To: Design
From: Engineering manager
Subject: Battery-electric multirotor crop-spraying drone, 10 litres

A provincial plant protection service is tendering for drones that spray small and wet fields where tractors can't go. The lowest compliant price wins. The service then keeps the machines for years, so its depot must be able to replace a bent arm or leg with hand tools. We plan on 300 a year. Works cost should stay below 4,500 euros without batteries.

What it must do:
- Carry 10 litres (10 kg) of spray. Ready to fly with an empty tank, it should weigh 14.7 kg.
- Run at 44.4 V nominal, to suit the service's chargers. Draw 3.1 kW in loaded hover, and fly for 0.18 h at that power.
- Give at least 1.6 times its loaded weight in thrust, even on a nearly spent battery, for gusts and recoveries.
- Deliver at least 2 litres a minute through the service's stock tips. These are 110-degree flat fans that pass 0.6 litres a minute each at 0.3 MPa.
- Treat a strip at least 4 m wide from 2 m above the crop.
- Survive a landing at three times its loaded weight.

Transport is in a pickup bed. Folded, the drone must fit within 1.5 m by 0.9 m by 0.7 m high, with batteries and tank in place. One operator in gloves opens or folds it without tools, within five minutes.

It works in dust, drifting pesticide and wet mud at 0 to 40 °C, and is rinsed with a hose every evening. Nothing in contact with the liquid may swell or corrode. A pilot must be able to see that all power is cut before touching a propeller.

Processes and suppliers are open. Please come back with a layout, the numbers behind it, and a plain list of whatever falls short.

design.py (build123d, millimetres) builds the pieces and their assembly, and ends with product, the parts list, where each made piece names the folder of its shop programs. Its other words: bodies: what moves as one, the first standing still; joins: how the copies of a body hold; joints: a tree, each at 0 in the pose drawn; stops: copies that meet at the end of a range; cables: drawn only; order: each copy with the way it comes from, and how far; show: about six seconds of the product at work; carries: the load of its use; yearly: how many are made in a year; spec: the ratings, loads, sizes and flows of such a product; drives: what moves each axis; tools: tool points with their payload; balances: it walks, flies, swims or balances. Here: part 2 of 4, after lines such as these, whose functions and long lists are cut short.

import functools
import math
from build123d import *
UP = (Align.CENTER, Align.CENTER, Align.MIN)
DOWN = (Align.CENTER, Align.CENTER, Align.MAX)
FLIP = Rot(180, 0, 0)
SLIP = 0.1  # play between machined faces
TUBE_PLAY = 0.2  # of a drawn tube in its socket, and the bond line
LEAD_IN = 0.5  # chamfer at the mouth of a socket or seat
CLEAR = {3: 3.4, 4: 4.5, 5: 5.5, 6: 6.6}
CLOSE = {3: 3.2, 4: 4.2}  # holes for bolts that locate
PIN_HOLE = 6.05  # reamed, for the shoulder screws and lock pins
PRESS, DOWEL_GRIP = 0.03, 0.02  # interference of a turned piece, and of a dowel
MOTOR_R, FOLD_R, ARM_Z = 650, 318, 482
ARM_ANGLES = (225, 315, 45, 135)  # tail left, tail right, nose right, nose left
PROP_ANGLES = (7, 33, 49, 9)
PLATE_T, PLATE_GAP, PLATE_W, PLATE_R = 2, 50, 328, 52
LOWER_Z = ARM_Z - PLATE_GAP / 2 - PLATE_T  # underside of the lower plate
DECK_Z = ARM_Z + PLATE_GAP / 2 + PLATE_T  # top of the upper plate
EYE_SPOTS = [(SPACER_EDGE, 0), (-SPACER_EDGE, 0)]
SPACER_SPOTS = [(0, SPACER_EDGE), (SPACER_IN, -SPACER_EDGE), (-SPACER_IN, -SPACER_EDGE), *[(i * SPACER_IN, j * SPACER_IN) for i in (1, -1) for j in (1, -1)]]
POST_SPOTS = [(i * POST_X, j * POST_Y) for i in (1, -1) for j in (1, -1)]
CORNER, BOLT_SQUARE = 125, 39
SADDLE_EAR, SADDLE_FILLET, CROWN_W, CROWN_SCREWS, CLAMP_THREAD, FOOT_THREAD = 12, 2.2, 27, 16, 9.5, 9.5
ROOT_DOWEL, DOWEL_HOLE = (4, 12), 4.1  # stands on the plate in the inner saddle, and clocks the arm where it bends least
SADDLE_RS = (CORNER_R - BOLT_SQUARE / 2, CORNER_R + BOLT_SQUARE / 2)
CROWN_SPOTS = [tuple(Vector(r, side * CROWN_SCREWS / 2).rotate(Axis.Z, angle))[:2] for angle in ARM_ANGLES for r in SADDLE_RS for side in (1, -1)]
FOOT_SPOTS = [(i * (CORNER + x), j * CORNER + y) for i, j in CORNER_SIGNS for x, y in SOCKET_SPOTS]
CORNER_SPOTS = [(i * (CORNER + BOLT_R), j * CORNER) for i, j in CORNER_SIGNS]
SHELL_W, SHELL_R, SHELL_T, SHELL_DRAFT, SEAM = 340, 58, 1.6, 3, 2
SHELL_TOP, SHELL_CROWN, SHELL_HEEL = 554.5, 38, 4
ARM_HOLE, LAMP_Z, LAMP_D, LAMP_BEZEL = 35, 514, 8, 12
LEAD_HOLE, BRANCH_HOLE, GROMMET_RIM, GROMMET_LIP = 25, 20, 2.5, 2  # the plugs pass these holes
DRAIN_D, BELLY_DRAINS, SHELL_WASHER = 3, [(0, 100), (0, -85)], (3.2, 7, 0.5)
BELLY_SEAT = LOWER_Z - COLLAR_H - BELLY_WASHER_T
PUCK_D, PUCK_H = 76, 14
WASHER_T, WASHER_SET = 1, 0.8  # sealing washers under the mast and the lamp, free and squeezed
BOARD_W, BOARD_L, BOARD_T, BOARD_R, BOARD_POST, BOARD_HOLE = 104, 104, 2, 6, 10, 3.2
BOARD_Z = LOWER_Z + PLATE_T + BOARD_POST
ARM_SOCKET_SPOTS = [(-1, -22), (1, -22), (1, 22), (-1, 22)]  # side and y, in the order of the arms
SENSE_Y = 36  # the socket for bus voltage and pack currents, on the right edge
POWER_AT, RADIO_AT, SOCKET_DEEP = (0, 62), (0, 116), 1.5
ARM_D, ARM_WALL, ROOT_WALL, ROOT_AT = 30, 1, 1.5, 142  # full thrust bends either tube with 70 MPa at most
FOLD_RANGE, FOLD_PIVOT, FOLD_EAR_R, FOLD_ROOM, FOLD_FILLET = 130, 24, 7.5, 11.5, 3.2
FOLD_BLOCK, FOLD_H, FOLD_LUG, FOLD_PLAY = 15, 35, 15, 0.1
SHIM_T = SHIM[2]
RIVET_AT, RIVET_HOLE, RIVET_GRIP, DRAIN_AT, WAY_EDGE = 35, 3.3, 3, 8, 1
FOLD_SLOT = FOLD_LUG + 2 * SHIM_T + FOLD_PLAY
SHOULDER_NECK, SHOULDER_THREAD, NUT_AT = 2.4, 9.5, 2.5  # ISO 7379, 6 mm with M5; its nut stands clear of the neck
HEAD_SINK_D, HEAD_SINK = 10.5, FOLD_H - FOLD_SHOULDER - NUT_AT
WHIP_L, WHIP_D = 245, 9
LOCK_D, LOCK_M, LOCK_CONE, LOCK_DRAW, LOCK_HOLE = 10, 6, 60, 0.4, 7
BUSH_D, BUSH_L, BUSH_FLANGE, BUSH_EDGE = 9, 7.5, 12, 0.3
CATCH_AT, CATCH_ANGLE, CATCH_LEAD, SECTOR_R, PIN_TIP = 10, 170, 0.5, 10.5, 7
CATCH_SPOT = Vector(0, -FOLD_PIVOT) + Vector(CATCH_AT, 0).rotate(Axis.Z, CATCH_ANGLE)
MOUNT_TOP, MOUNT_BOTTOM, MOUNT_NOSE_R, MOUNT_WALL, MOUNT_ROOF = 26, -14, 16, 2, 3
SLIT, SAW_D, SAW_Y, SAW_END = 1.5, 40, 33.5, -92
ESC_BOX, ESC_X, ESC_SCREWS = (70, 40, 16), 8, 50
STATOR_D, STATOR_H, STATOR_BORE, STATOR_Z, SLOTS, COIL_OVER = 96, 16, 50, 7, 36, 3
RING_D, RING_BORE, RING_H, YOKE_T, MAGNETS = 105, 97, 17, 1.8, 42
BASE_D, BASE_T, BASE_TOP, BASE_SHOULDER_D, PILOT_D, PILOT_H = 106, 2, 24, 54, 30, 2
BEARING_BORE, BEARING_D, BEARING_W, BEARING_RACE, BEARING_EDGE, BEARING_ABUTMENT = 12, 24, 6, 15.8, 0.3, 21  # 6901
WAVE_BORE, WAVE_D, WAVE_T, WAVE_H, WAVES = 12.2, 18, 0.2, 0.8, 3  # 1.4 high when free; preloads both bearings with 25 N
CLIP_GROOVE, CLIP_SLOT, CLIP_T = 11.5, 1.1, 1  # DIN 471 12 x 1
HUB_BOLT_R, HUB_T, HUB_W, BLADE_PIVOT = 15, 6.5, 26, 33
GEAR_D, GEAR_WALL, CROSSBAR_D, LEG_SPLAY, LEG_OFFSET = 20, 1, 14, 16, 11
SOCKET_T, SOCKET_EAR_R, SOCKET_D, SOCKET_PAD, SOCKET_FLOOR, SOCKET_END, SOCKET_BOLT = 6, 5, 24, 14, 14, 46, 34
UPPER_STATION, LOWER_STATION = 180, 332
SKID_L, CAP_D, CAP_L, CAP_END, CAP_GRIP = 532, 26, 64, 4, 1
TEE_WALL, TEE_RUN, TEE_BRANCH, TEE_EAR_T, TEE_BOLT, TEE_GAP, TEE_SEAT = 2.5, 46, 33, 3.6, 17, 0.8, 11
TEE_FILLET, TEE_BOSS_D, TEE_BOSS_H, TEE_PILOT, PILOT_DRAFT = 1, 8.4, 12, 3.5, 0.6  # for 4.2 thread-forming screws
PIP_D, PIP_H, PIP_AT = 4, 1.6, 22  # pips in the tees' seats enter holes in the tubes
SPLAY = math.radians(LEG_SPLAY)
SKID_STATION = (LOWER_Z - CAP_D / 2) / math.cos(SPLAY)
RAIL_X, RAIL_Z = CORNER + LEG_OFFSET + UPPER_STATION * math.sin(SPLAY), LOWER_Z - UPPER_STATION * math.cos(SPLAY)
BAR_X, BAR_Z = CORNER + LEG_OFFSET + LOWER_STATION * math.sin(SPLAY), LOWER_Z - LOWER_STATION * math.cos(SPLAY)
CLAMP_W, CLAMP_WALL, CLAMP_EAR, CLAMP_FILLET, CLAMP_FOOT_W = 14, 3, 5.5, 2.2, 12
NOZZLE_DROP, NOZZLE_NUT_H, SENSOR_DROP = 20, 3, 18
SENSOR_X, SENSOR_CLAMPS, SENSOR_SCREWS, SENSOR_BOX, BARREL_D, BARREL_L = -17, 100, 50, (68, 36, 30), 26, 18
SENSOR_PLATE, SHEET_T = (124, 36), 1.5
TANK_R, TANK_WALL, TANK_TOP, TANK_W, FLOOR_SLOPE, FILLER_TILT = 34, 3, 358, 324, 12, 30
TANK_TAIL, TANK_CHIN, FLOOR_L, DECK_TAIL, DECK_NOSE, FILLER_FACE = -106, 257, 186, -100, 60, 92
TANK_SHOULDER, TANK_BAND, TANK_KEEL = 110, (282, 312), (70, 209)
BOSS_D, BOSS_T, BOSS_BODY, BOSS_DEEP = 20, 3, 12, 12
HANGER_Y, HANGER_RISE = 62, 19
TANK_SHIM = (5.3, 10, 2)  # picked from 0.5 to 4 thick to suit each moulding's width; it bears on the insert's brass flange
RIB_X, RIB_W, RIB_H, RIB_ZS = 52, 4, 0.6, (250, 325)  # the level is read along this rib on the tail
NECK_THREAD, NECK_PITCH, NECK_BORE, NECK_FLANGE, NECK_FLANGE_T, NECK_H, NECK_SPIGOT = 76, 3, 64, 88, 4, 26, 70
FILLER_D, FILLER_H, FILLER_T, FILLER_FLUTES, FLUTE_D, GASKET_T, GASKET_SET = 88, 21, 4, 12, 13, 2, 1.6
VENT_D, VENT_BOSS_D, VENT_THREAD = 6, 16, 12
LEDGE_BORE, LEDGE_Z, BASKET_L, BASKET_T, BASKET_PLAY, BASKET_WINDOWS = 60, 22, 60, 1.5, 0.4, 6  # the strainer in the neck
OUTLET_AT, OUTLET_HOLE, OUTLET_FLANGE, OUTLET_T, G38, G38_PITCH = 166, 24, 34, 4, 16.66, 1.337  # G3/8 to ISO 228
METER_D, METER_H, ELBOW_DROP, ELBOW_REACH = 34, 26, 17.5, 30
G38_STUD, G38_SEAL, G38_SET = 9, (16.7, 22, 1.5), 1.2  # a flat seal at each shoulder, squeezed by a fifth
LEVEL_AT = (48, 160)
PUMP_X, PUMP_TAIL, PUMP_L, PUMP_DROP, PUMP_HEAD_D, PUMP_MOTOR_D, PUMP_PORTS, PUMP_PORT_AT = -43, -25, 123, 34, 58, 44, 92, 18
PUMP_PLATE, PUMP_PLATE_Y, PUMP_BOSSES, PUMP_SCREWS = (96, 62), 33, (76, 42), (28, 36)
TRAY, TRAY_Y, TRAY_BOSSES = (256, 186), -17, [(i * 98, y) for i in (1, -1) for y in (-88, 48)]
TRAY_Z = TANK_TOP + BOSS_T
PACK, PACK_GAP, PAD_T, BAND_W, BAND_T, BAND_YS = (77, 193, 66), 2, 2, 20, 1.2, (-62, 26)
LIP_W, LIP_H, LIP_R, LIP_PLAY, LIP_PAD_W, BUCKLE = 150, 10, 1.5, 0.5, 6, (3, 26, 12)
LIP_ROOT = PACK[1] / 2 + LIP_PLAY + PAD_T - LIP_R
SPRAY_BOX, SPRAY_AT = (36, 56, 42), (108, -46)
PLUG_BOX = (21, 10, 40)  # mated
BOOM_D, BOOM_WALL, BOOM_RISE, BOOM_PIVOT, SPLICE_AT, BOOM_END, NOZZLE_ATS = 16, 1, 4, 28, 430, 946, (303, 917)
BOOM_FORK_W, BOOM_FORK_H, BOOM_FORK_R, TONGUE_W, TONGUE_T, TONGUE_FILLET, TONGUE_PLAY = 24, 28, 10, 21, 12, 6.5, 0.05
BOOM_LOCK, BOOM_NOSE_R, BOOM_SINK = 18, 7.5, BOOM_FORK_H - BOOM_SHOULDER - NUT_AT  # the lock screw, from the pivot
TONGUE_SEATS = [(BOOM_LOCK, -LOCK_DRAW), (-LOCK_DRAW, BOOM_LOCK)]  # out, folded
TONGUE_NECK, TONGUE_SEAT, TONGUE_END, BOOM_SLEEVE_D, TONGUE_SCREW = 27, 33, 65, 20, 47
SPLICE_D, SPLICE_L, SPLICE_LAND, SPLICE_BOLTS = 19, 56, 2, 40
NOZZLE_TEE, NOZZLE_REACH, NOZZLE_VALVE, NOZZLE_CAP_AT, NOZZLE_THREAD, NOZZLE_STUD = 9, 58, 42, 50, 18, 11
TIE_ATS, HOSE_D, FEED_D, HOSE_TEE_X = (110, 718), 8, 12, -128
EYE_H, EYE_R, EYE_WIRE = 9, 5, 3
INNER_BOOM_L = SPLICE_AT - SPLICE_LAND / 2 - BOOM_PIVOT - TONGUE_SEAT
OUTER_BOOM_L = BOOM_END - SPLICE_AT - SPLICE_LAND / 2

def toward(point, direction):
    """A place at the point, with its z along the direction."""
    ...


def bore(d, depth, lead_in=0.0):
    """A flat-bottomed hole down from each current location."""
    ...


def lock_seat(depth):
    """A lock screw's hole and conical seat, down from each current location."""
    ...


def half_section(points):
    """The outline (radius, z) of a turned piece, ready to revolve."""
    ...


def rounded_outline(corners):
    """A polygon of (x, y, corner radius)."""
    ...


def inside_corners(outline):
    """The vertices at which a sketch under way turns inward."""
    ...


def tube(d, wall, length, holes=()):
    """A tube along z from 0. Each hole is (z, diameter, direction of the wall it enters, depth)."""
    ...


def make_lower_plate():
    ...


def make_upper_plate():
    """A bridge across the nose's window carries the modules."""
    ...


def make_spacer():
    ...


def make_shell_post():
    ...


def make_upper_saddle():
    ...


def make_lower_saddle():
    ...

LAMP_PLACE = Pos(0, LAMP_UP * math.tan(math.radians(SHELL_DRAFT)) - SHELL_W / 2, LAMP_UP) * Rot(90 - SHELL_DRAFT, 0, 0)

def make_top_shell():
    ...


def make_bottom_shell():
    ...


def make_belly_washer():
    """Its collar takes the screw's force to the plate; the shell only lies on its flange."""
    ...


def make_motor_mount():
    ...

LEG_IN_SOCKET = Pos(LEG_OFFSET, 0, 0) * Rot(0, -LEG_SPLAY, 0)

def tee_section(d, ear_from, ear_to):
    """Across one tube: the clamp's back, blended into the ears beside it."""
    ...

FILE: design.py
def tee_half(branch_d, pips):
    """Half a tee clamp: the run lies along x, the branch toward +y; a screw from each side, through one half's ear into the other's boss, draws a pair shut on both tubes."""
    end, side, back = TEE_RUN / 2, branch_d / 2 + TEE_WALL + 1, -GEAR_D / 2 - TEE_WALL - 1
    plan = rounded_outline([(-end, back, 0), (end, back, 0), (end, TEE_BOLT + 6, 5), (side, TEE_BRANCH, 0), (-side, TEE_BRANCH, 0), (-end, TEE_BOLT + 6, 5)])
    with BuildPart() as part:
        extrude(Plane.YZ * tee_section(GEAR_D, 0, TEE_BRANCH + 2), amount=end + 1, both=True)
        extrude(Pos(0, 0, -0.1) * (Plane.XZ * tee_section(branch_d, -TEE_BOLT, TEE_BOLT)), amount=TEE_BRANCH + 1, dir=(0, 1, 0))
        with Locations((-TEE_BOLT, TEE_BOLT)):
            Cone(TEE_BOSS_D / 2 + 0.2, TEE_BOSS_D / 2, TEE_GAP / 2 + TEE_BOSS_H, align=UP)
        extrude(Pos(0, 0, TEE_GAP / 2) * plan, amount=GEAR_D, taper=1, mode=Mode.INTERSECT)
        Cylinder(GEAR_D / 2, TEE_RUN + 2, rotation=(0, 90, 0), mode=Mode.SUBTRACT)
        Cylinder(branch_d / 2 + 0.01, TEE_BRANCH + 1, rotation=(-90, 0, 0), align=UP, mode=Mode.SUBTRACT)
        with Locations(*[(0, y, d / 2 - PIP_H) for y, d in pips]):
            Cone(PIP_D / 2 - 0.1, PIP_D / 2, PIP_H + 0.5, align=UP)
        with Locations((TEE_BOLT, TEE_BOLT, TEE_GAP / 2 + TEE_BOSS_H)):
            bore(CLEAR[4], TEE_BOSS_H)
        with Locations((-TEE_BOLT, TEE_BOLT, TEE_GAP / 2)):
            Cone(TEE_PILOT / 2, TEE_PILOT / 2 - TEE_BOSS_H * math.tan(math.radians(PILOT_DRAFT)), TEE_BOSS_H, align=UP, mode=Mode.SUBTRACT)
    return part.part


def make_tee_half():
    return tee_half(GEAR_D, [(0, GEAR_D), (PIP_AT, GEAR_D)])


def make_crossbar_tee_half():
    return tee_half(CROSSBAR_D, [(PIP_AT, CROSSBAR_D)])


def make_skid_cap():
    """The skid's end lies on z = 0."""
    with BuildPart() as part:
        with Locations((0, 0, CAP_END)):
            Cylinder(CAP_D / 2, CAP_L, align=DOWN)
        fillet(part.edges().group_by(Axis.Z)[-1], CAP_END)
        bore(GEAR_D - CAP_GRIP, CAP_L)
    return part.part


def clamp_outline(d, drop, back):
    """A ring round a tube along z, with pinch ears toward +y and a foot toward -y, which reaches back toward -x."""
    with BuildSketch() as outline:
        Circle(d / 2 + CLAMP_WALL)
        Rectangle(2 * CLAMP_EAR, clamp_rise(d) + 5, align=(Align.CENTER, Align.MIN))
        with Locations((-back, 0)):
            Rectangle(back + CLAMP_FOOT_W / 2, drop, align=(Align.MIN, Align.MAX))
        fillet(outline.vertices().group_by(Axis.Y)[-1], 1)
        fillet(inside_corners(outline), CLAMP_FILLET)
    return outline.sketch


def clamp_rise(d):
    return d / 2 + CLAMP_WALL + 3


def pinch_clamp(d, m, drop, foot_m, back=CLAMP_FOOT_W / 2, across=None):
    """The foot is tapped from its end, or has a clearance hole across it at that distance from the tube."""
    with BuildPart() as part:
        extrude(clamp_outline(d, drop, back), amount=CLAMP_W / 2, both=True)
        with Locations((0, 0, CLAMP_W / 2)):
            bore(d + SLIP / 2, CLAMP_W, LEAD_IN)
        Box(SLIT, 2 * d, CLAMP_W, align=(Align.CENTER, Align.MIN, Align.CENTER), mode=Mode.SUBTRACT)
        with Locations(toward((CLAMP_EAR, clamp_rise(d), 0), (1, 0, 0))):
            bore(CLEAR[m], CLAMP_EAR)
            bore(m, 2 * CLAMP_EAR)
        if across:
            with Locations(toward((-back, -across, 0), (-1, 0, 0))):
                bore(CLEAR[foot_m], back + CLAMP_FOOT_W / 2)
        else:
            with Locations(toward((0, -drop, 0), (0, -1, 0))):
                bore(foot_m, drop)
    return part.part


NOZZLE_CLAMP = dict(d=BOOM_D, m=3, drop=NOZZLE_DROP - NOZZLE_NUT_H, foot_m=6)
SENSOR_CLAMP = dict(d=CROSSBAR_D, m=3, drop=SENSOR_DROP, foot_m=5)
TANK_HANGER = dict(d=GEAR_D, m=3, drop=HANGER_RISE + 5, foot_m=5, back=RAIL_X - TANK_W / 2 - BOSS_T - TANK_SHIM[2], across=HANGER_RISE)


def make_nozzle_clamp():
    return pinch_clamp(**NOZZLE_CLAMP)


def make_sensor_clamp():
    return pinch_clamp(**SENSOR_CLAMP)


def make_tank_hanger():
    """One screw pinches it on the rail; another holds the tank's brass insert to its foot. Neither squeezes polyethylene."""
    return pinch_clamp(**TANK_HANGER)


def make_sensor_plate():
    with BuildPart() as part:
        with BuildSketch():
            RectangleRounded(*SENSOR_PLATE, 8)
            with GridLocations(SENSOR_CLAMPS, 0, 2, 1):
                Circle(CLEAR[5] / 2, mode=Mode.SUBTRACT)
            with GridLocations(SENSOR_SCREWS, 26, 2, 2):
                Circle(CLEAR[3] / 2, mode=Mode.SUBTRACT)
        extrude(amount=SHEET_T)
    return part.part


# ---------------------------------------------------------------- tank

FLOOR = Pos(0, TANK_TAIL, TANK_CHIN) * Rot(-FLOOR_SLOPE, 0, 0) * Pos(0, 0, -TANK_R)  # the tank's underside; y runs down it to the sump
FILLER = Pos(0, DECK_NOSE, TANK_TOP - TANK_R) * Rot(-FILLER_TILT, 0, 0) * Pos(0, FILLER_FACE / 2, TANK_R)
PUMP_BOSS_SPOTS = [(PUMP_X + i * PUMP_BOSSES[0] / 2, PUMP_PLATE_Y + j * PUMP_BOSSES[1] / 2) for i in (1, -1) for j in (1, -1)]
BOSS_PLACES = [*[toward((i * TANK_W / 2, j * HANGER_Y, RAIL_Z + HANGER_RISE), (i, 0, 0)) for i in (1, -1) for j in (1, -1)],
               *[Pos(x, y, TANK_TOP) for x, y in TRAY_BOSSES],
               *[FLOOR * Pos(x, y, 0) * FLIP for x, y in [*PUMP_BOSS_SPOTS, LEVEL_AT]]]
OUTLET = FLOOR * Pos(0, OUTLET_AT, 0) * FLIP
TANK_HOLES = [*[(place, BOSS_BODY) for place in BOSS_PLACES], (OUTLET, OUTLET_HOLE), (FILLER, NECK_SPIGOT)]


def tank_body(radius):
    """The core rounded by that radius: the tank's outside, or with a smaller one, its inside."""
    deck, side = TANK_TOP - TANK_R, TANK_W / 2 - TANK_R
    sump, nose = (FLOOR * Pos(0, FLOOR_L, TANK_R)).position, (FILLER * Pos(0, FILLER_FACE / 2, -TANK_R)).position
    front = [(TANK_KEEL[0], TANK_KEEL[1]), (side, TANK_BAND[0]), (side, TANK_BAND[1]), (TANK_SHOULDER, deck + 1)]
    with BuildPart() as body:
        with BuildSketch(Plane.YZ):
            Polygon((TANK_TAIL, TANK_CHIN), (sump.Y, sump.Z), (nose.Y, nose.Z), (DECK_NOSE, deck), (DECK_TAIL, deck), (TANK_TAIL, TANK_BAND[1] - 16), align=None)
        extrude(amount=TANK_W, both=True)
        with BuildSketch(Plane.XZ):
            Polygon(*front, *[(-x, z) for x, z in front[::-1]], align=None)
        extrude(amount=TANK_W, both=True, mode=Mode.INTERSECT)
        offset(amount=radius, kind=Kind.ARC)
    return body.part


def tank_outside():
    with BuildPart() as body:
        add(tank_body(TANK_R + RIB_H))
        with Locations((RIB_X, TANK_TAIL, RIB_ZS[0])):
            Box(RIB_W, 2 * TANK_R, RIB_ZS[1] - RIB_ZS[0], align=(Align.CENTER, Align.MAX, Align.MIN), mode=Mode.INTERSECT)
        add(tank_body(TANK_R))
    return body.part


def make_tank():
    with BuildPart() as part:
        add(tank_outside())
        add(tank_body(TANK_R - TANK_WALL), mode=Mode.SUBTRACT)
        for place, d in TANK_HOLES:
            with Locations(place * Pos(0, 0, 1)):
                bore(d + SLIP, 2 * TANK_WALL)
    return part.part


NECK_RELIEF = 6
NECK_PROFILE = [(NECK_SPIGOT / 2 - LEAD_IN, -TANK_WALL), (NECK_SPIGOT / 2, LEAD_IN - TANK_WALL), (NECK_SPIGOT / 2, 0), (NECK_FLANGE / 2, 0), (NECK_FLANGE / 2, NECK_FLANGE_T), (NECK_THREAD / 2 - 2, NECK_FLANGE_T),
                (NECK_THREAD / 2 - 2, NECK_FLANGE_T + NECK_RELIEF), (NECK_THREAD / 2, NECK_FLANGE_T + NECK_RELIEF), (NECK_THREAD / 2, NECK_H - 2), (NECK_THREAD / 2 - 2, NECK_H)]
NECK_LEDGE = [(NECK_BORE / 2, NECK_H), (NECK_BORE / 2, LEDGE_Z), (LEDGE_BORE / 2, LEDGE_Z)]


def make_filler_neck():
    with BuildPart() as part:
        revolve(half_section([(LEDGE_BORE / 2, -TANK_WALL), *NECK_PROFILE, *NECK_LEDGE]), Axis.Z)
    return part.part


CAP_RELIEF_D, CAP_RELIEF = NECK_THREAD + 1, 6


def filler_cap_outline():
    with BuildSketch() as outline:
        Circle(FILLER_D / 2)
        with PolarLocations(FILLER_D / 2 + FLUTE_D / 2 - 2, FILLER_FLUTES):
            Circle(FLUTE_D / 2, mode=Mode.SUBTRACT)
    return outline.sketch


def make_filler_cap():
    """Its ceiling lies on z = 0; the breather valve screws into its boss."""
    with BuildPart() as part:
        extrude(Pos(0, 0, FILLER_T) * filler_cap_outline(), amount=-FILLER_H)
        bore(NECK_THREAD, FILLER_H)
        bore(CAP_RELIEF_D, CAP_RELIEF)
        Cylinder(VENT_BOSS_D / 2, VENT_THREAD, align=UP)
        Cylinder(VENT_D / 2, VENT_THREAD, align=UP, mode=Mode.SUBTRACT)
    return part.part


def make_cap_gasket():
    with BuildPart() as part:
        with BuildSketch():
            Circle(CAP_RELIEF_D / 2 - 0.2)
            Circle(NECK_BORE / 2 - 3, mode=Mode.SUBTRACT)
        extrude(amount=GASKET_T)
    return part.part


PACKS_W = 2 * PACK[0] + PACK_GAP
SPRAY_SPOTS = [(SPRAY_AT[0], SPRAY_AT[1] + j * 20) for j in (1, -1)]


def tray_plate(lip=0.0):
    """With the lips' length in the flat: the blank."""
    with BuildPart() as part:
        with BuildSketch():
            with Locations((0, TRAY_Y)):
                RectangleRounded(*TRAY, 16)
                Rectangle(LIP_W, 2 * (LIP_ROOT + lip))
                with GridLocations(PACK[0] + PACK_GAP, 24, 2, 7):
                    SlotOverall(PACK[0] - 20, 17, mode=Mode.SUBTRACT)
            with Locations(*[(i * (PACKS_W + BAND_T) / 2, y) for i in (1, -1) for y in BAND_YS]):
                SlotOverall(BAND_W + 6, 4, rotation=90, mode=Mode.SUBTRACT)
            with Locations((-SPRAY_AT[0] + 4, -18)):
                RectangleRounded(28, 104, 8, mode=Mode.SUBTRACT)
            with Locations((SPRAY_AT[0] - 4, 12)):
                RectangleRounded(28, 44, 8, mode=Mode.SUBTRACT)
            with Locations(*TRAY_BOSSES):
                Circle(CLEAR[5] / 2, mode=Mode.SUBTRACT)
            with Locations(*SPRAY_SPOTS):
                Circle(CLEAR[3] / 2, mode=Mode.SUBTRACT)
        extrude(amount=SHEET_T)
    return part.part


def lip_section():
    with BuildSketch(Plane.YZ) as outline:
        with Locations((LIP_ROOT, SHEET_T + LIP_R)):
            Circle(LIP_R + SHEET_T)
            Circle(LIP_R, mode=Mode.SUBTRACT)
            Rectangle(LIP_H, LIP_H, align=(Align.MIN, Align.MAX), mode=Mode.INTERSECT)
            with Locations((LIP_R, 0)):
                Rectangle(SHEET_T, LIP_H - LIP_R - SHEET_T, align=Align.MIN)
    return outline.sketch


def make_battery_tray():
    """The packs slide in over the tail's lip, and drop between it and the nose's."""
    with BuildPart() as part:
        add(tray_plate())
        for turn in (0, 180):
            extrude(Pos(0, TRAY_Y) * Rot(0, 0, turn) * lip_section(), amount=LIP_W / 2, both=True)
    return part.part


def make_battery_pad():
    with BuildPart() as part:
        with BuildSketch():
            RectangleRounded(PACKS_W - 6, PACK[1] - 13, 6)
        extrude(amount=PAD_T)
    return part.part


def make_lip_pad():
    with BuildPart() as part:
        Box(LIP_W, PAD_T, LIP_PAD_W, align=(Align.CENTER, Align.MAX, Align.MAX))
    return part.part


def make_pump_plate():
    with BuildPart() as part:
        with BuildSketch():
            RectangleRounded(*PUMP_PLATE, 8)
            with GridLocations(*PUMP_BOSSES, 2, 2):
                Circle(CLEAR[5] / 2, mode=Mode.SUBTRACT)
            with GridLocations(*PUMP_SCREWS, 2, 2):
                Circle(CLEAR[4] / 2, mode=Mode.SUBTRACT)
        extrude(amount=SHEET_T)
    return part.part


# ---------------------------------------------------------------- boom

BOOM_SLOT, BOOM_SLOT_FLOOR = TONGUE_T + 2 * SHIM_T + FOLD_PLAY, BOOM_PIVOT - TONGUE_W / 2 - TONGUE_PLAY


def boom_fork_plan():
    """Its nose tapers to the lock screw, so that the tongue's collar swings round it."""
    side, back = BOOM_FORK_W / 2, -BOOM_FORK_H / 2
    slant = math.asin((side - BOOM_NOSE_R) / BOOM_LOCK)
    flank = [(x + r * math.sin(slant), r * math.cos(slant)) for x, r in ((BOOM_PIVOT, side), (BOOM_PIVOT + BOOM_LOCK, BOOM_NOSE_R))]
    with BuildSketch() as outline:
        with Locations((BOOM_PIVOT, 0)):
            Circle(side)
            Rectangle(BOOM_PIVOT - back, BOOM_FORK_W, align=(Align.MAX, Align.CENTER))
        with Locations((BOOM_PIVOT + BOOM_LOCK, 0)):
            Circle(BOOM_NOSE_R)
        Polygon(*[(x, -y) for x, y in flank], *flank[::-1], align=None)
    return outline.sketch


def make_boom_fork():
    with BuildPart() as part:
        extrude(boom_fork_plan(), amount=BOOM_FORK_H / 2, both=True)
        fillet(part.edges().filter_by(Axis.Y).group_by(Axis.X)[0], BOOM_FORK_R)
        with Locations((BOOM_SLOT_FLOOR, 0, 0)):
            Box(BOOM_PIVOT + BOOM_LOCK, BOOM_FORK_W, BOOM_SLOT, align=(Align.MIN, Align.CENTER, Align.CENTER), mode=Mode.SUBTRACT)
        with Locations(toward((0, BOOM_FORK_W / 2, 0), (0, 1, 0))):
            bore(GEAR_D + TUBE_PLAY, BOOM_FORK_W, LEAD_IN)
        with Locations((0, 0, BOOM_FORK_H / 2)):
            bore(CLOSE[4], BOOM_FORK_H)
        with Locations((BOOM_PIVOT, 0, BOOM_FORK_H / 2)):
            bore(PIN_HOLE, BOOM_FORK_H)
            bore(HEAD_SINK_D, BOOM_SINK)
        with Locations((BOOM_PIVOT + BOOM_LOCK, 0, BOOM_FORK_H / 2)):
            bore(LOCK_D, BOOM_FORK_H / 2, LEAD_IN)
            bore(BUSH_D, BOOM_FORK_H)
    return part.part


def tongue_outline():
    """The heel lies on the fork's floor when the boom is out; folded, the flank does, and the heel's lobe stands under the lock screw."""
    r, lobe = TONGUE_W / 2, BOOM_LOCK + BOOM_NOSE_R
    return rounded_outline([(-r, lobe, BOOM_NOSE_R), (-r, -r, r), (TONGUE_SEAT, -r, 0), (TONGUE_SEAT, r, 0), (r, r, TONGUE_FILLET), (r, lobe, BOOM_NOSE_R)])


def make_boom_tongue():
    with BuildPart() as part:
        extrude(tongue_outline(), amount=TONGUE_T / 2, both=True)
        with BuildSketch(Plane.YZ.offset(TONGUE_NECK)):
            Rectangle(TONGUE_W, TONGUE_W)
        extrude(amount=TONGUE_SEAT - TONGUE_NECK)
        with Locations(toward((TONGUE_END, 0, 0), (1, 0, 0))):
            Cylinder(BOOM_SLEEVE_D / 2, TONGUE_END - TONGUE_SEAT, align=DOWN)
            bore(BOOM_D + TUBE_PLAY, TONGUE_END - TONGUE_SEAT, LEAD_IN)
        with Locations((0, 0, TONGUE_T / 2)):
            bore(PIN_HOLE, TONGUE_T)
        with Locations(*TONGUE_SEATS):
            with Locations(Pos(0, 0, TONGUE_T / 2), Pos(0, 0, -TONGUE_T / 2) * FLIP):
                lock_seat(TONGUE_T)
        with Locations((TONGUE_SCREW, 0, BOOM_SLEEVE_D / 2)):
            bore(CLOSE[3], BOOM_SLEEVE_D)
    return part.part


SPLICE_BOLT_IN = (SPLICE_BOLTS - SPLICE_LAND) / 2
INNER_BOOM_HOLES = [(TONGUE_SCREW - TONGUE_SEAT, CLOSE[3], (-1, 0, 0), BOOM_D), (INNER_BOOM_L - SPLICE_BOLT_IN, CLOSE[4], (-1, 0, 0), BOOM_D)]
OUTER_BOOM_HOLES = [(SPLICE_BOLT_IN, CLOSE[4], (-1, 0, 0), BOOM_D)]


def make_inner_boom():
    return tube(BOOM_D, BOOM_WALL, INNER_BOOM_L, INNER_BOOM_HOLES)


def make_outer_boom():
    return tube(BOOM_D, BOOM_WALL, OUTER_BOOM_L, OUTER_BOOM_HOLES)


def make_boom_splice():
    with BuildPart() as part:
        Cylinder(SPLICE_D / 2, SPLICE_L)
        chamfer(part.edges().filter_by(GeomType.CIRCLE), LEAD_IN)
        with Locations(Pos(0, 0, SPLICE_L / 2), Pos(0, 0, -SPLICE_L / 2) * FLIP):
            bore(BOOM_D + TUBE_PLAY, (SPLICE_L - SPLICE_LAND) / 2, LEAD_IN)
            bore(BOOM_D - 2 * BOOM_WALL, SPLICE_L)
        with Locations(*[toward((-SPLICE_D / 2, 0, z), (-1, 0, 0)) for z in (SPLICE_BOLTS / 2, -SPLICE_BOLTS / 2)]):
            bore(CLOSE[4], SPLICE_D)
    return part.part


# ---------------------------------------------------------------- bought parts, drawn simply

CAP_HEADS = {3: (5.5, 3, 2.5), 4: (7, 4, 3), 5: (8.5, 5, 4)}  # ISO 4762: across, high, key
BUTTON_HEADS = {3: (5.7, 1.65, 2), 4: (7.6, 2.2, 2.5), 5: (9.5, 2.75, 3)}  # ISO 7380
LOCK_NUTS = {3: (5.5, 2.4, 4), 4: (7, 3.2, 5), 5: (8, 4.7, 6.2)}  # ISO 10511: across flats, hexagon, over all


@functools.cache
def make_screw(name):
    standard, size = name.split(" M")
    m, length = (int(v) for v in size.split("x"))
    across, high, key = (CAP_HEADS if standard == "ISO4762" else BUTTON_HEADS)[m]
    with BuildPart() as part:
        Cylinder(across / 2, high, align=UP)
        fillet(part.edges().group_by(Axis.Z)[-1], 0.1 * high if standard == "ISO4762" else 0.8 * high)
        Cylinder(m / 2, length, align=DOWN)
        with BuildSketch(Plane.XY.offset(high)):
            RegularPolygon(key / 2, 6, major_radius=False)
        extrude(amount=-0.55 * high, mode=Mode.SUBTRACT)
    return part.part


def make_tee_screw():
    with BuildPart() as part:
        revolve(half_section([(0, -16), (0.4, -16), (2.1, -12.6), (2.1, 0), (4, 0), (4, 2), (2.6, 3.5), (0, 3.5)]), Axis.Z)
        with Locations(Pos(0, 0, 3.5), Pos(0, 0, 3.5) * Rot(0, 0, 90)):
            Box(4, 0.9, 2, align=DOWN, mode=Mode.SUBTRACT)
    return part.part


def hexagon(flats, high, hole, crown=0.0):
    with BuildPart() as part:
        with BuildSketch():
            RegularPolygon(flats / 2, 6, major_radius=False)
        extrude(amount=high)
        if crown:
            Cylinder(0.47 * flats, crown, align=UP)
        Cylinder(hole / 2, 3 * high, align=UP, mode=Mode.SUBTRACT)
    return part.part


def make_lock_nut(m):
    flats, high, crown = LOCK_NUTS[m]
    return hexagon(flats, high, m, crown)


def ring(inside, outside, high):
    return tube(outside, (outside - inside) / 2, high)


def turned(points):
    with BuildPart() as part:
        revolve(half_section(points), Axis.Z)
    return part.part


def make_shoulder_screw(length):
    """The face under its head lies on z = 0."""
    neck, tip = -length - SHOULDER_NECK, -length - SHOULDER_THREAD
    with BuildPart() as part:
        revolve(half_section([(0, tip), (2, tip), (2.5, tip + 0.5), (2.5, neck), (1.93, neck), (1.93, -length), (2.8, -length), (3, 0.2 - length), (3, -2), (2.82, -2), (2.82, 0), (5, 0), (5, 4.1), (4.6, 4.5), (0, 4.5)]), Axis.Z)
        with BuildSketch(Plane.XY.offset(4.5)):
            RegularPolygon(1.5, 6, major_radius=False)
        extrude(amount=-2.4, mode=Mode.SUBTRACT)
    return part.part


def make_lock_pin():
    """Its shoulder seats on z = 0."""
    tip = -FOLD_H - PIN_TIP
    with BuildPart() as part:
        revolve(half_section([(0, tip), (2.1, tip), (3, tip + 0.9), (3, 0), (4.5, 0), (4.5, 4), (8, 4), (8, 8), (0, 8)]), Axis.Z)
        fillet(part.edges().filter_by(GeomType.CIRCLE).group_by(SortBy.RADIUS)[-1], 1.5)
    return part.part


def make_dowel(d, length):
    with BuildPart() as part:
        Cylinder(d / 2, length, align=UP)
        chamfer(part.edges().filter_by(GeomType.CIRCLE), d / 10)
    return part.part


def make_wave_washer():
    turns, wave = [math.radians(a) for a in range(0, 360, 10)], (WAVE_H - WAVE_T) / 2
    rims = [Edge.make_spline([(d / 2 * math.cos(a), d / 2 * math.sin(a), wave + wave * math.cos(WAVES * a)) for a in turns], periodic=True) for d in (WAVE_BORE, WAVE_D)]
    with BuildPart() as part:
        extrude(Face.make_surface_from_curves(*rims), amount=WAVE_T, dir=(0, 0, 1))
    return part.part


def make_rivet():
    """As set, with the stub of its mandrel; its head lies on z = 0."""
    return turned([(0, -RIVET_GRIP - 3.2), (1.7, -RIVET_GRIP - 3.2), (2.3, -RIVET_GRIP - 1.3), (2.2, -RIVET_GRIP), (1.6, -RIVET_GRIP), (1.6, 0), (3.35, 0), (3.35, 0.45), (2.1, 1.1), (1, 1.3), (1, 0.4), (0, 0.4)])


HEXAGON_STANDOFF_M = 3  # thread, major diameter
HEXAGON_STANDOFF_L = 10  # length
HEXAGON_STANDOFF_AF = 5.5  # width across flats
HEXAGON_STANDOFF_DEPTH = 5.0  # thread depth from each end; half of L where it runs right through


def make_standoff():
    up = (Align.CENTER, Align.CENTER, Align.MIN)
    with BuildPart() as standoff:
        Cylinder(0.59 * HEXAGON_STANDOFF_AF, HEXAGON_STANDOFF_L, align=up)
        chamfer(standoff.edges().filter_by(GeomType.CIRCLE), 0.08 * HEXAGON_STANDOFF_AF)  # turned ends, which cut the hexagon's corners
        with BuildSketch():
            RegularPolygon(HEXAGON_STANDOFF_AF / 2, 6, major_radius=False, rotation=30)
        extrude(amount=HEXAGON_STANDOFF_L, mode=Mode.INTERSECT)
        with Locations((0, 0, 0), (0, 0, HEXAGON_STANDOFF_L - HEXAGON_STANDOFF_DEPTH)):
            Cylinder(HEXAGON_STANDOFF_M / 2, HEXAGON_STANDOFF_DEPTH, align=up, mode=Mode.SUBTRACT)  # threads, at their major diameter
    return standoff.part


def make_eye_bolt(length):
    with BuildPart() as part:
        Cylinder(4.5, 3.5, align=UP)
        Cylinder(2, length, align=DOWN)
        with Locations((0, 0, EYE_H)):
            Torus(EYE_R + 0.5, EYE_WIRE / 2, rotation=(0, 90, 0))
    return part.part


def make_circlip():
    with BuildPart() as part:
        with BuildSketch():
            with Locations((0, 0.4)):
                Circle(CLIP_GROOVE / 2 + 1.4)
            with Locations((-3.3, -6.4), (3.3, -6.4)):
                Circle(1.9)
                Circle(0.7, mode=Mode.SUBTRACT)
            Circle(CLIP_GROOVE / 2, mode=Mode.SUBTRACT)
            Rectangle(3, CLIP_GROOVE, align=(Align.CENTER, Align.MAX), mode=Mode.SUBTRACT)
        extrude(amount=CLIP_T)
    return part.part


def ball_track(r):
    """The inner ring's groove, and the row of balls that runs in it as part of the outer ring"""
    return [(r, BEARING_W / 2 - 1), (r - 0.6, BEARING_W / 2 - 0.7), (r - 0.6, BEARING_W / 2 + 0.7), (r, BEARING_W / 2 + 1)]


def make_bearing_outer():
    race, shield, top = BEARING_D / 2 - 1.6, BEARING_RACE / 2 + 0.2, BEARING_W
    half = [(shield, BEARING_EDGE), (race, BEARING_EDGE), (race, 0), (BEARING_D / 2 - BEARING_EDGE, 0), (BEARING_D / 2, BEARING_EDGE)]
    return turned(half + [(r, top - z) for r, z in half[::-1]] + ball_track(shield)[::-1])


def make_bearing_inner():
    half = [(BEARING_BORE / 2, BEARING_EDGE), (BEARING_BORE / 2 + BEARING_EDGE, 0), (BEARING_RACE / 2, 0)]
    return turned(half + ball_track(BEARING_RACE / 2) + [(r, BEARING_W - z) for r, z in half[::-1]])


def make_stator():
    """Laminations with a coil on each of the 36 teeth."""
    with BuildPart() as part:
        with BuildSketch():
            Circle(STATOR_D / 2 - 16)
            with PolarLocations(STATOR_D / 2 - 9, SLOTS):
                Rectangle(16, 3)
            with PolarLocations(STATOR_D / 2 - 0.9, SLOTS):
                Rectangle(1.6, 6.6)
            Circle(STATOR_BORE / 2, mode=Mode.SUBTRACT)
        extrude(amount=STATOR_H)
        with Locations(FLIP):
            bore(STATOR_BORE, STATOR_H, LEAD_IN)
        with Locations((0, 0, STATOR_H / 2)):
            with PolarLocations(STATOR_D / 2 - 8.5, SLOTS):
                Box(12, 5.4, STATOR_H + 2 * COIL_OVER)
    return part.part


def make_magnet_ring():
    with BuildPart() as part:
        with BuildSketch():
            Circle(RING_D / 2)
            Circle(RING_D / 2 - YOKE_T, mode=Mode.SUBTRACT)
            with PolarLocations(RING_BORE / 2, MAGNETS):
                Rectangle(2.6, 6, align=(Align.MIN, Align.CENTER))
        extrude(amount=RING_H)
        chamfer(part.edges().group_by(Axis.Z)[-1].sort_by(SortBy.LENGTH)[-1], LEAD_IN)
    return part.part


def case(size, sockets=(), screws=()):
    """A potted or cased module on z = 0. Each socket is (face: 1 to 4 from +x, offset along it, width); screws are M3, from below."""
    with BuildPart() as part:
        Box(*size, align=UP)
        fillet(part.edges().filter_by(Axis.Z), 4)
        chamfer(part.edges().group_by(Axis.Z)[-1], 1)
        for face, along, width in sockets:
            with Locations(Rot(0, 0, 90 * (face - 1)) * Pos(size[(face - 1) % 2] / 2, along, size[2] / 2)):
                Box(2 * SOCKET_DEEP, width, 6, mode=Mode.SUBTRACT)
        if screws:
            with Locations(*[Pos(x, y, 0) * FLIP for x, y in screws]):
                bore(3, 6)
    return part.part


ESC_THREADS = [(-ESC_SCREWS / 2, 0), (ESC_SCREWS / 2, 0)]
SPRAY_THREADS = [(0, 20), (0, -20)]
SENSOR_THREADS = [(i * SENSOR_SCREWS / 2, j * 13) for i in (1, -1) for j in (1, -1)]


def make_height_sensor():
    """Its back lies on z = 0; sender and receiver look along +z."""
    with BuildPart() as part:
        add(case(SENSOR_BOX, screws=SENSOR_THREADS))
        with Locations((0, 0, SENSOR_BOX[2])):
            with GridLocations(35, 0, 2, 1):
                Cone(BARREL_D / 2 - 2, BARREL_D / 2 + 1, BARREL_L, align=UP)
        with Locations((0, 0, SENSOR_BOX[2] + BARREL_L)):
            with GridLocations(35, 0, 2, 1):
                bore(BARREL_D - 4, 5)
    return part.part


def make_puck():
    with BuildPart() as part:
        Cylinder(PUCK_D / 2, PUCK_H, align=UP)
        fillet(part.edges().filter_by(GeomType.CIRCLE), PUCK_H / 3)
    return part.part


def make_lamp():
    return turned([(0, -12), (LAMP_D / 2, -12), (LAMP_D / 2, 0), (LAMP_BEZEL / 2, 0), (LAMP_BEZEL / 2, 1.5), (4, 1.5), (2.5, 3.5), (0, 4)])


def make_whip():
    """Its hollow M6 stud points to -z."""
    return turned([(1.5, -6), (3, -6), (3, 0), (WHIP_D / 2 + 1, 0), (WHIP_D / 2 + 1, 18), (WHIP_D / 2, 22), (WHIP_D / 2, WHIP_L / 2), (WHIP_D / 2 - 1.5, WHIP_L - 2), (1.5, WHIP_L), (0, WHIP_L), (0, 0), (1.5, 0)])


def make_grommet(hole, cable_d, xs=(0,)):
    """Its flange lies under the panel, its cone snaps through, and it grips each cable."""
    r, cone = hole / 2, SHELL_T + GROMMET_LIP
    with BuildPart() as part:
        revolve(half_section([(0, -GROMMET_LIP), (r + GROMMET_RIM - 1, -GROMMET_LIP), (r + GROMMET_RIM, 0), (r, 0), (r, SHELL_T), (r + 0.8, SHELL_T), (r - 0.6, cone), (0, cone)]), Axis.Z)
        with Locations(*[(x, 0, cone) for x in xs]):
            bore(cable_d, cone + GROMMET_LIP)
    return part.part


XT60, XT30, JST_GH, PLUG_NOSE, GH_NOSE = (16, 15.6, 8.2), (10, 10.2, 5.2), (5, 8.25, 4.25), 6, 3  # long, wide, high


def keyed_prism(length, wide, high):
    """Along -x from the origin; two cut corners key it."""
    key = high / 3
    with BuildPart() as part:
        with BuildSketch(Plane.YZ):
            Polygon((-wide / 2, -high / 2), (wide / 2 - key, -high / 2), (wide / 2, key - high / 2), (wide / 2, high / 2 - key), (wide / 2 - key, high / 2), (-wide / 2, high / 2), align=None)
        extrude(amount=-length)
    return part.part


def make_board_socket(size, nose=PLUG_NOSE):
    """Its mouth is the origin, and faces +x."""
    with BuildPart() as part:
        add(keyed_prism(*size))
        add(keyed_prism(nose, size[1] - 2, size[2] - 2), mode=Mode.SUBTRACT)
    return part.part


def make_lead_plug(size, nose=PLUG_NOSE):
    with BuildPart() as part:
        with Locations((size[0], 0, 0)):
            add(keyed_prism(*size))
        add(keyed_prism(nose, size[1] - 2 + PRESS, size[2] - 2 + PRESS))
    return part.part


def make_battery_plug():
    with BuildPart() as part:
        add(keyed_prism(PLUG_BOX[2], PLUG_BOX[0], PLUG_BOX[1]))
        with Locations((-PLUG_BOX[2] / 2, 0, PLUG_BOX[1] / 2), (-PLUG_BOX[2] / 2, 0, -PLUG_BOX[1] / 2)):
            Box(1, PLUG_BOX[0], 2, mode=Mode.SUBTRACT)
    return part.part


def make_pack():
    with BuildPart() as part:
        Box(*PACK, align=UP)
        fillet(part.edges(), 4)
    return part.part


def make_battery_band():
    """Round both packs and the tray under them. It stays threaded, and is slackened and drawn tight from the open left side."""
    high = SHEET_T + PAD_T + PACK[2]
    with BuildPart() as part:
        with BuildSketch(Plane.XZ):
            with Locations((0, high / 2)):
                RectangleRounded(PACKS_W + 2 * BAND_T, high + 2 * BAND_T, BAND_T + 0.5)
                RectangleRounded(PACKS_W, high, 0.5, mode=Mode.SUBTRACT)
        extrude(amount=BAND_W / 2, both=True)
        with Locations((-PACKS_W / 2, 0, high / 2)):
            Box(*BUCKLE, align=(Align.MAX, Align.CENTER, Align.CENTER))
    return part.part

def make_tank_insert():
    return turned([(0, BOSS_T - BOSS_DEEP - 2), (BOSS_BODY / 2, BOSS_T - BOSS_DEEP - 2), (BOSS_BODY / 2, 0), (BOSS_D / 2, 0), (BOSS_D / 2, BOSS_T), (2.5, BOSS_T), (2.5, BOSS_T - BOSS_DEEP), (0, BOSS_T - BOSS_DEEP)])


def make_outlet_port():
    return turned([(G38 / 2, -4), (OUTLET_HOLE / 2, -4), (OUTLET_HOLE / 2, 0), (OUTLET_FLANGE / 2, 0), (OUTLET_FLANGE / 2, OUTLET_T), (G38 / 2, OUTLET_T)])


def make_flow_meter():
    return turned([(5, -G38_STUD), (G38 / 2, -G38_STUD), (G38 / 2, 0), (METER_D / 2 - 4, 0), (METER_D / 2, 4), (METER_D / 2, METER_H - 8), (METER_D / 2 - 5, METER_H - 6), (METER_D / 2 - 5, METER_H), (G38 / 2, METER_H), (G38 / 2, METER_H - G38_STUD), (5, METER_H - G38_STUD)])


def make_elbow():
    with BuildPart() as part:
        Cylinder(G38 / 2, G38_STUD, align=DOWN)
        add(hexagon(22, 5.5, 9))
        Cylinder(9, ELBOW_DROP, align=UP)
        with Locations((0, 0, ELBOW_DROP)):
            Sphere(10, rotation=(0, 90, 0))
            Cylinder(10, ELBOW_REACH, rotation=(0, 90, 0), align=UP)
            Cylinder(4.5, ELBOW_DROP + G38_STUD, align=DOWN, mode=Mode.SUBTRACT)
        with Locations(toward((ELBOW_REACH, 0, ELBOW_DROP), (1, 0, 0))):
            bore(FEED_D, ELBOW_REACH + 3)
    return part.part


def make_hose_tee():
    with BuildPart() as part:
        Cylinder(8, 44, rotation=(0, 90, 0))
        Cylinder(7.8, 26, rotation=(90, 0, 0), align=UP)
        Cylinder(HOSE_D / 2, 44, rotation=(0, 90, 0), mode=Mode.SUBTRACT)
        with Locations(toward((0, -26, 0), (0, -1, 0))):
            bore(FEED_D, 17)
            bore(HOSE_D - 2, 26)
    return part.part


def make_strainer():
    """Its rim lies on z = 0. Without the mesh in its windows"""
    r, rim = (LEDGE_BORE - BASKET_PLAY) / 2, (NECK_BORE - BASKET_PLAY) / 2
    with BuildPart() as part:
        revolve(half_section([(0, -BASKET_L), (r, -BASKET_L), (r, 0), (rim, 0), (rim, 2 * BASKET_T), (r - BASKET_T, 2 * BASKET_T), (r - BASKET_T, BASKET_T - BASKET_L), (0, BASKET_T - BASKET_L)]), Axis.Z)
        with Locations((0, 0, -BASKET_L / 2)):
            with PolarLocations(r, BASKET_WINDOWS):
                Box(r / 2, 0.8 * r, BASKET_L - 8, mode=Mode.SUBTRACT)
    return part.part


def make_level_sensor():
    return turned([(0, -8), (2.5, -8), (2.5, 0), (13, 0), (13, 11), (11, 13), (0, 13)])


def make_breather():
    return turned([(1.2, -VENT_THREAD), (VENT_D / 2, -VENT_THREAD), (VENT_D / 2, 0), (7, 0), (7, 4), (5, 6), (1.2, 6)])


PUMP_THREADS = [(i * PUMP_SCREWS[0] / 2, PUMP_PLATE_Y + j * PUMP_SCREWS[1] / 2) for i in (1, -1) for j in (1, -1)]
PUMP_CRANK = PUMP_TAIL + 44


def pump_train(play=0.0):
    """Eccentric, shaft and motor rotor along z; with play, the room that they turn in."""
    with BuildPart() as part:
        Cylinder(3 + play / 10, PUMP_TAIL + PUMP_L - PUMP_CRANK, align=UP)
        with Locations((0 if play else 1.5, 0, 3)):
            Cylinder(11 if play else 9, 9 + 2 * play, align=UP)
        with Locations((0, 0, 30 - play)):
            Cylinder(12 + play, 32 + 2 * play, align=UP)
    return part.part


def make_pump():
    """Its foot lies on z = 0 and it hangs below; the valve head is toward -y."""
    with BuildPart() as part:
        with Locations(toward((0, PUMP_TAIL, -PUMP_DROP), (0, 1, 0))):
            Cylinder(PUMP_HEAD_D / 2, 36, align=UP)
            fillet(part.edges().group_by(Axis.Y)[0], 7)
            Cylinder(PUMP_HEAD_D / 2 - 4, 62, align=UP)
            Cylinder(PUMP_MOTOR_D / 2, PUMP_L, align=UP)
        with Locations(toward((0, PUMP_TAIL, -PUMP_DROP), (0, -1, 0))):
            Cylinder(12, 3, align=UP)
            with PolarLocations(17, 6):
                Cylinder(3, 2, align=UP)
        with Locations((0, PUMP_PLATE_Y, 0)):
            Box(PUMP_SCREWS[0] + 10, PUMP_SCREWS[1] + 10, PUMP_DROP / 2, align=DOWN)
        with Locations((0, PUMP_TAIL + PUMP_PORT_AT, -PUMP_DROP)):
            Cylinder(9, PUMP_PORTS, rotation=(0, 90, 0))
        with Locations(*[toward((i * PUMP_PORTS / 2, PUMP_TAIL + PUMP_PORT_AT, -PUMP_DROP), (i, 0, 0)) for i in (1, -1)]):
            bore(FEED_D, 18)
        with Locations(*PUMP_THREADS):
            bore(4, 10)
        with Locations(toward((0, PUMP_CRANK, -PUMP_DROP), (0, 1, 0))):
            add(pump_train(0.5), mode=Mode.SUBTRACT)
    return part.part


def make_nozzle_body(through):
    """Hangs from its M6 stud; the anti-drip valve points along +x. The end of the line has one hose tail only."""
    back = NOZZLE_REACH if through else 22
    with BuildPart() as part:
        Cylinder(3, NOZZLE_STUD, align=UP)
        Cylinder(8, NOZZLE_CAP_AT, align=DOWN)
        with Locations((0, 0, -NOZZLE_CAP_AT)):
            Cylinder(NOZZLE_THREAD / 2, 10, align=DOWN)
        with Locations(toward((-back, 0, -NOZZLE_TEE), (1, 0, 0))):
            Cylinder(5, back + NOZZLE_REACH, align=UP)
        with Locations(*[toward((x, 0, -NOZZLE_TEE), (x, 0, 0)) for x in (-back, NOZZLE_REACH)]):
            Cylinder(6.5, 13, align=DOWN)
        with Locations(toward((0, 0, -NOZZLE_VALVE), (1, 0, 0))):
            Cylinder(7.5, 20, align=UP)
            with Locations((0, 0, 18)):
                add(turned([(0, 0), (11, 0), (16, 4), (16, 22), (11, 29), (0, 29)]))
        with Locations(*[toward((x, 0, -NOZZLE_TEE), (x, 0, 0)) for x in ((-back, NOZZLE_REACH) if through else (NOZZLE_REACH,))]):
            bore(HOSE_D, 12)
            bore(5, NOZZLE_REACH + 3)
        with Locations((0, 0, 3.5 - NOZZLE_TEE)):
            bore(7, NOZZLE_CAP_AT + 10)
    return part.part


def make_nozzle_cap():
    return turned([(NOZZLE_THREAD / 2, 0), (12, 0), (14, -4), (14, -20), (10, -28), (7, -30), (5, -38), (0.6, -38), (0.6, -36), (3.5, -32), (3.5, -10), (NOZZLE_THREAD / 2, -10)])


def tube_plug(d, wall, end):
    """A hollow stem with three ribs, which bend as it goes into the tube; end closes the outline over the head."""
    stem, rib = d / 2 - wall - 1.2, d / 2 - wall + 0.3
    ribs = [corner for z in (-10, -7, -4) for corner in ((stem, z), (rib, z + 0.4), (rib, z + 0.8), (stem, z + 0.8))]
    return turned([(stem - 1, 0), (stem - 1, -11), (stem, -11), *ribs, (stem, 0), (d / 2, 0), (d / 2, 2), (d / 2 - 1, 3), *end])


def make_boom_plug():
    return tube_plug(BOOM_D, BOOM_WALL, [(0, 3), (0, 0)])


def make_tube_bush():
    """The arm's cables slide through it."""
    return tube_plug(ARM_D, ROOT_WALL, [(ARM_D / 2 - 2, 3)])


def make_cable_tie(upper, lower):
    """Round two rounds that touch, one below the other; their axes lie along x."""
    loops = []
    for grow in (1.2, 0):
        drop, slant = (upper + lower) / 2, math.asin((upper - lower) / (upper + lower))
        with BuildSketch(Plane.YZ) as loop:
            Circle(upper / 2 + grow)
            with Locations((0, -drop)):
                Circle(lower / 2 + grow)
            ends = [((d / 2 + grow) * math.cos(slant), z - (d / 2 + grow) * math.sin(slant)) for d, z in ((lower, -drop), (upper, 0))]
            Polygon(*ends, *[(-y, z) for y, z in ends[::-1]], align=None)
        loops.append(loop.sketch)
    with BuildPart() as part:
        extrude(loops[0], amount=1.8, both=True)
        with Locations((0, 0, -upper / 2 - lower - 0.5)):
            Box(6, 6, 5, align=DOWN)
        extrude(loops[1], amount=4, both=True, mode=Mode.SUBTRACT)
    return part.part


# ---------------------------------------------------------------- where everything stands

ALONG_X, ALONG_Y = Rot(0, 90, 0), Rot(-90, 0, 0)
ARMS = [Pos(0, 0, ARM_Z) * Rot(0, 0, angle) for angle in ARM_ANGLES]
FORKS = [arm * Pos(FOLD_R, 0, 0) * Rot(0, 0, 180) for arm in ARMS]
KNUCKLES = [arm * Pos(FOLD_R, 0, 0) for arm in ARMS]
MOUNTS = [arm * Pos(MOTOR_R, 0, 0) for arm in ARMS]
MOTORS = [mount * Pos(0, 0, MOUNT_TOP) for mount in MOUNTS]
ROTORS = [motor * Rot(0, 0, prop - arm) for motor, prop, arm in zip(MOTORS, PROP_ANGLES, ARM_ANGLES)]
PIVOTS = [rotor * Rot(0, 0, half) * Pos(BLADE_PIVOT, 0, 0) for rotor in ROTORS for half in (0, 180)]
SIDES = [Location(), Rot(0, 0, 180)]  # right, left
SOCKETS = [side * Pos(CORNER, j * CORNER, LOWER_Z) for side in SIDES for j in (1, -1)]
LEGS = [socket * LEG_IN_SOCKET for socket in SOCKETS]
TEES = [leg * (Location(Plane((0, 0, -station), (0, 0, j), (1, 0, 0))) if station else Location(Plane((0, 0, -SKID_STATION), (0, 1, 0), (1, 0, 0))))
        for leg, j in zip(LEGS, (1, -1, 1, -1)) for station in (UPPER_STATION, LOWER_STATION, 0)]
BAR_TEES = [side * Pos(BAR_X, 0, BAR_Z) * Rot(0, 0, 90) for side in SIDES]
SKIDS = [side * Pos(CORNER + LEG_OFFSET + SKID_STATION * math.sin(SPLAY), 0, CAP_D / 2) * Rot(0, -LEG_SPLAY, 0) for side in SIDES]
LOWER_RAILS = [side * Pos(BAR_X, 0, BAR_Z) * Rot(0, -BOOM_RISE, 0) for side in SIDES]
BOOMS = [side * Pos(RAIL_X, 0, RAIL_Z) * Rot(0, -BOOM_RISE, 0) for side in SIDES]
BOOM_HANDS = [BOOMS[0], BOOMS[1] * FLIP]  # the tongue is turned over on the left, so that both booms fold aft
HANGERS = [side * Pos(RAIL_X, j * HANGER_Y, RAIL_Z) * ALONG_Y for side in SIDES for j in (1, -1)]
ON_TUBE = Location(Plane((0, 0, 0), (0, 1, 0), (1, 0, 0)))  # a pinch clamp on a tube along x, ears up
NOZZLE_CLAMPS = [boom * Pos(at, 0, 0) * ON_TUBE for boom in BOOMS for at in NOZZLE_ATS]
NOZZLES = [boom * Pos(at, 0, -NOZZLE_DROP) * Rot(0, 0, turn) for boom in BOOMS for at, turn in zip(NOZZLE_ATS, (0, 180))]
SENSOR_CLAMP_PLACES = [Pos(SENSOR_X + i * SENSOR_CLAMPS / 2, 0, BAR_Z) * ON_TUBE for i in (1, -1)]
SENSOR = Pos(SENSOR_X, 0, BAR_Z - SENSOR_DROP - SHEET_T)
PUMP = FLOOR * Pos(PUMP_X, 0, -BOSS_T - SHEET_T)
PUMP_SHAFT = PUMP * toward((0, PUMP_CRANK, -PUMP_DROP), (0, 1, 0))
METER = OUTLET * Pos(0, 0, OUTLET_T + G38_SET)
ELBOW = METER * Pos(0, 0, METER_H + G38_SET) * Rot(0, 0, 180)
HOSE_TEE = Pos(HOSE_TEE_X, 0, BAR_Z - CROSSBAR_D / 2 - 8)
FILLER_CAP = FILLER * Pos(0, 0, NECK_H + GASKET_SET)
CANOPY = Pos(0, 0, ARM_Z + SEAM / 2)
LAMP = CANOPY * LAMP_PLACE * Pos(0, 0, WASHER_SET)
ARM_SOCKETS = [Pos(i * BOARD_W / 2, y, BOARD_Z + BOARD_T + XT60[2] / 2) * Rot(0, 0, 90 - 90 * i) for i, y in ARM_SOCKET_SPOTS]
BRANCH_SOCKETS = [Pos(i * BOARD_W / 2, 0, BOARD_Z + BOARD_T + XT30[2] / 2) * Rot(0, 0, 90 - 90 * i) for i in (-1, 1)]  # pump, power module
SENSE_SOCKET = Pos(BOARD_W / 2, SENSE_Y, BOARD_Z + BOARD_T + JST_GH[2] / 2)
BATTERY_PLUGS = [Pos(-38, -162, 348) * Rot(0, 0, 72) * Rot(0, -48, 0), Pos(48, -158, 358) * Rot(0, 0, 72) * Rot(0, -40, 0)]
PACK_Z = TRAY_Z + SHEET_T + PAD_T
TONGUES = [hand * Pos(BOOM_PIVOT, 0, 0) for hand in BOOM_HANDS]
EYES = [boom * Pos(SPLICE_AT + SPLICE_BOLTS / 2, 0, SPLICE_D / 2) for boom in BOOMS]
ANCHORS = [Pos(x, y, BELLY_SEAT) * FLIP for x, y in EYE_SPOTS]
FOLD_PIVOTS = [knuckle * Pos(0, -FOLD_PIVOT, 0) for knuckle in KNUCKLES]
LUGS = [*[(knuckle * Pos(0, FOLD_PIVOT, 0), FOLD_LUG, FOLD_SLOT) for knuckle in KNUCKLES], *[(boom * Pos(BOOM_PIVOT + BOOM_LOCK, 0, 0), TONGUE_T, BOOM_SLOT) for boom in BOOMS]]
LOCKS = [middle * Pos(0, 0, lug / 2) for middle, lug, _ in LUGS]
LOCK_BUSHES = [middle * Pos(0, 0, SHIM_T - slot / 2) for middle, _, slot in LUGS]
CATCHES = [knuckle * Pos(CATCH_SPOT) * Pos(0, 0, FOLD_H / 2) for knuckle in KNUCKLES]


def under(depth):
    """The place of a nut, or of a screw that goes in upward."""
    return Pos(0, 0, -depth) * FLIP


def square(r, turn=45):
    return [Rot(0, 0, turn + 90 * k) * Pos(r, 0, 0) for k in range(4)]


def at_each(shape, frames, *places):
    """A copy at each place in each frame."""
    return [frame * place * shape for frame in frames for place in places or [Location()]]


def spots(points, z):
    return [Pos(x, y, z) for x, y in points]


# A screw in a tapped hole takes medium threadlocker; the others have nylon-insert nuts
SCREWS = {
    "Saddle bolt": "ISO4762 M4x20", "Foot screw": "ISO4762 M4x16", "Corner screw": "ISO4762 M4x10", "Deck screw": "ISO7380 M4x10", "Belly screw": "ISO7380 M4x12", "Post screw": "ISO7380 M3x8", "Shell screw": "ISO7380 M3x8", "Board screw": "ISO7380 M3x6",
    "Pinch screw": "ISO4762 M3x12", "Mount bolt": "ISO7380 M4x40", "Cover screw": "ISO7380 M3x8", "Module screw": "ISO7380 M3x6",
    "Motor screw": "ISO4762 M4x12", "Hub screw": "ISO4762 M4x16", "Socket bolt": "ISO4762 M4x30", "Hanger screw": "ISO4762 M5x35", "Hanger pinch screw": "ISO4762 M3x10",
    "Plate screw": "ISO7380 M5x10", "Pump screw": "ISO7380 M4x10", "Clamp screw": "ISO4762 M3x10", "Rail bolt": "ISO7380 M4x35", "Tongue bolt": "ISO7380 M3x25", "Splice bolt": "ISO7380 M4x25",
}


def screw(name):
    return make_screw(SCREWS[name])


if __name__ == "__main__":
    mount, m4_nut, m5_nut = make_motor_mount(), make_lock_nut(4), make_lock_nut(5)
    saddles = [Pos(r, 0, 0) for r in SADDLE_RS]
    halves = (Location(), Rot(0, 180, 0))
    bearings = [Pos(0, 0, BASE_TOP - BEARING_W), Pos(0, 0, -PILOT_H)]
    assembly = Compound(children=[
        Pos(0, 0, LOWER_Z) * make_lower_plate(),  # Lower plate-1
        Pos(0, 0, DECK_Z - PLATE_T) * make_upper_plate(),  # Upper plate-1
        Pos(0, 0, ARM_Z - SEAM / 2) * FLIP * make_bottom_shell(),  # Bottom shell-1
        CANOPY * make_top_shell(),  # Top shell-1
        *at_each(make_spacer(), spots(SPACER_SPOTS + EYE_SPOTS, LOWER_Z + PLATE_T)),  # Spacer
        *at_each(make_shell_post(), spots(POST_SPOTS, DECK_Z)),  # Shell post
        *at_each(make_lower_saddle(), ARMS, *[place * ON_TUBE for place in saddles]),  # Lower saddle
        *at_each(make_upper_saddle(), ARMS, *[place * FLIP * ON_TUBE for place in saddles]),  # Upper saddle
        *at_each(screw("Saddle bolt"), ARMS, *[place * Pos(0, i * BOLT_SQUARE / 2, SADDLE_EAR) for place in saddles for i in (1, -1)]),  # Saddle bolt
        *at_each(make_dowel(*ROOT_DOWEL), ARMS, saddles[0] * Pos(0, 0, -PLATE_GAP / 2)),  # Root dowel
        *at_each(screw("Foot screw"), spots(FOOT_SPOTS, LOWER_Z), under(SOCKET_T)),  # Foot screw
        *at_each(screw("Corner screw"), spots(CORNER_SPOTS, LOWER_Z), FLIP),  # Corner screw
        *at_each(screw("Deck screw"), spots(SPACER_SPOTS + EYE_SPOTS + CROWN_SPOTS, DECK_Z)),  # Deck screw
        *at_each(make_belly_washer(), spots(SPACER_SPOTS + EYE_SPOTS, BELLY_SEAT)),  # Belly washer
        *at_each(screw("Belly screw"), spots(SPACER_SPOTS, BELLY_SEAT), FLIP),  # Belly screw
        *at_each(make_eye_bolt(12), ANCHORS),  # Stay anchor
        *at_each(screw("Post screw"), spots(POST_SPOTS, DECK_Z), under(PLATE_T)),  # Post screw
        *at_each(ring(*SHELL_WASHER), spots(POST_SPOTS, SHELL_TOP)),  # Shell washer
        *at_each(screw("Shell screw"), spots(POST_SPOTS, SHELL_TOP + SHELL_WASHER[2])),  # Shell screw
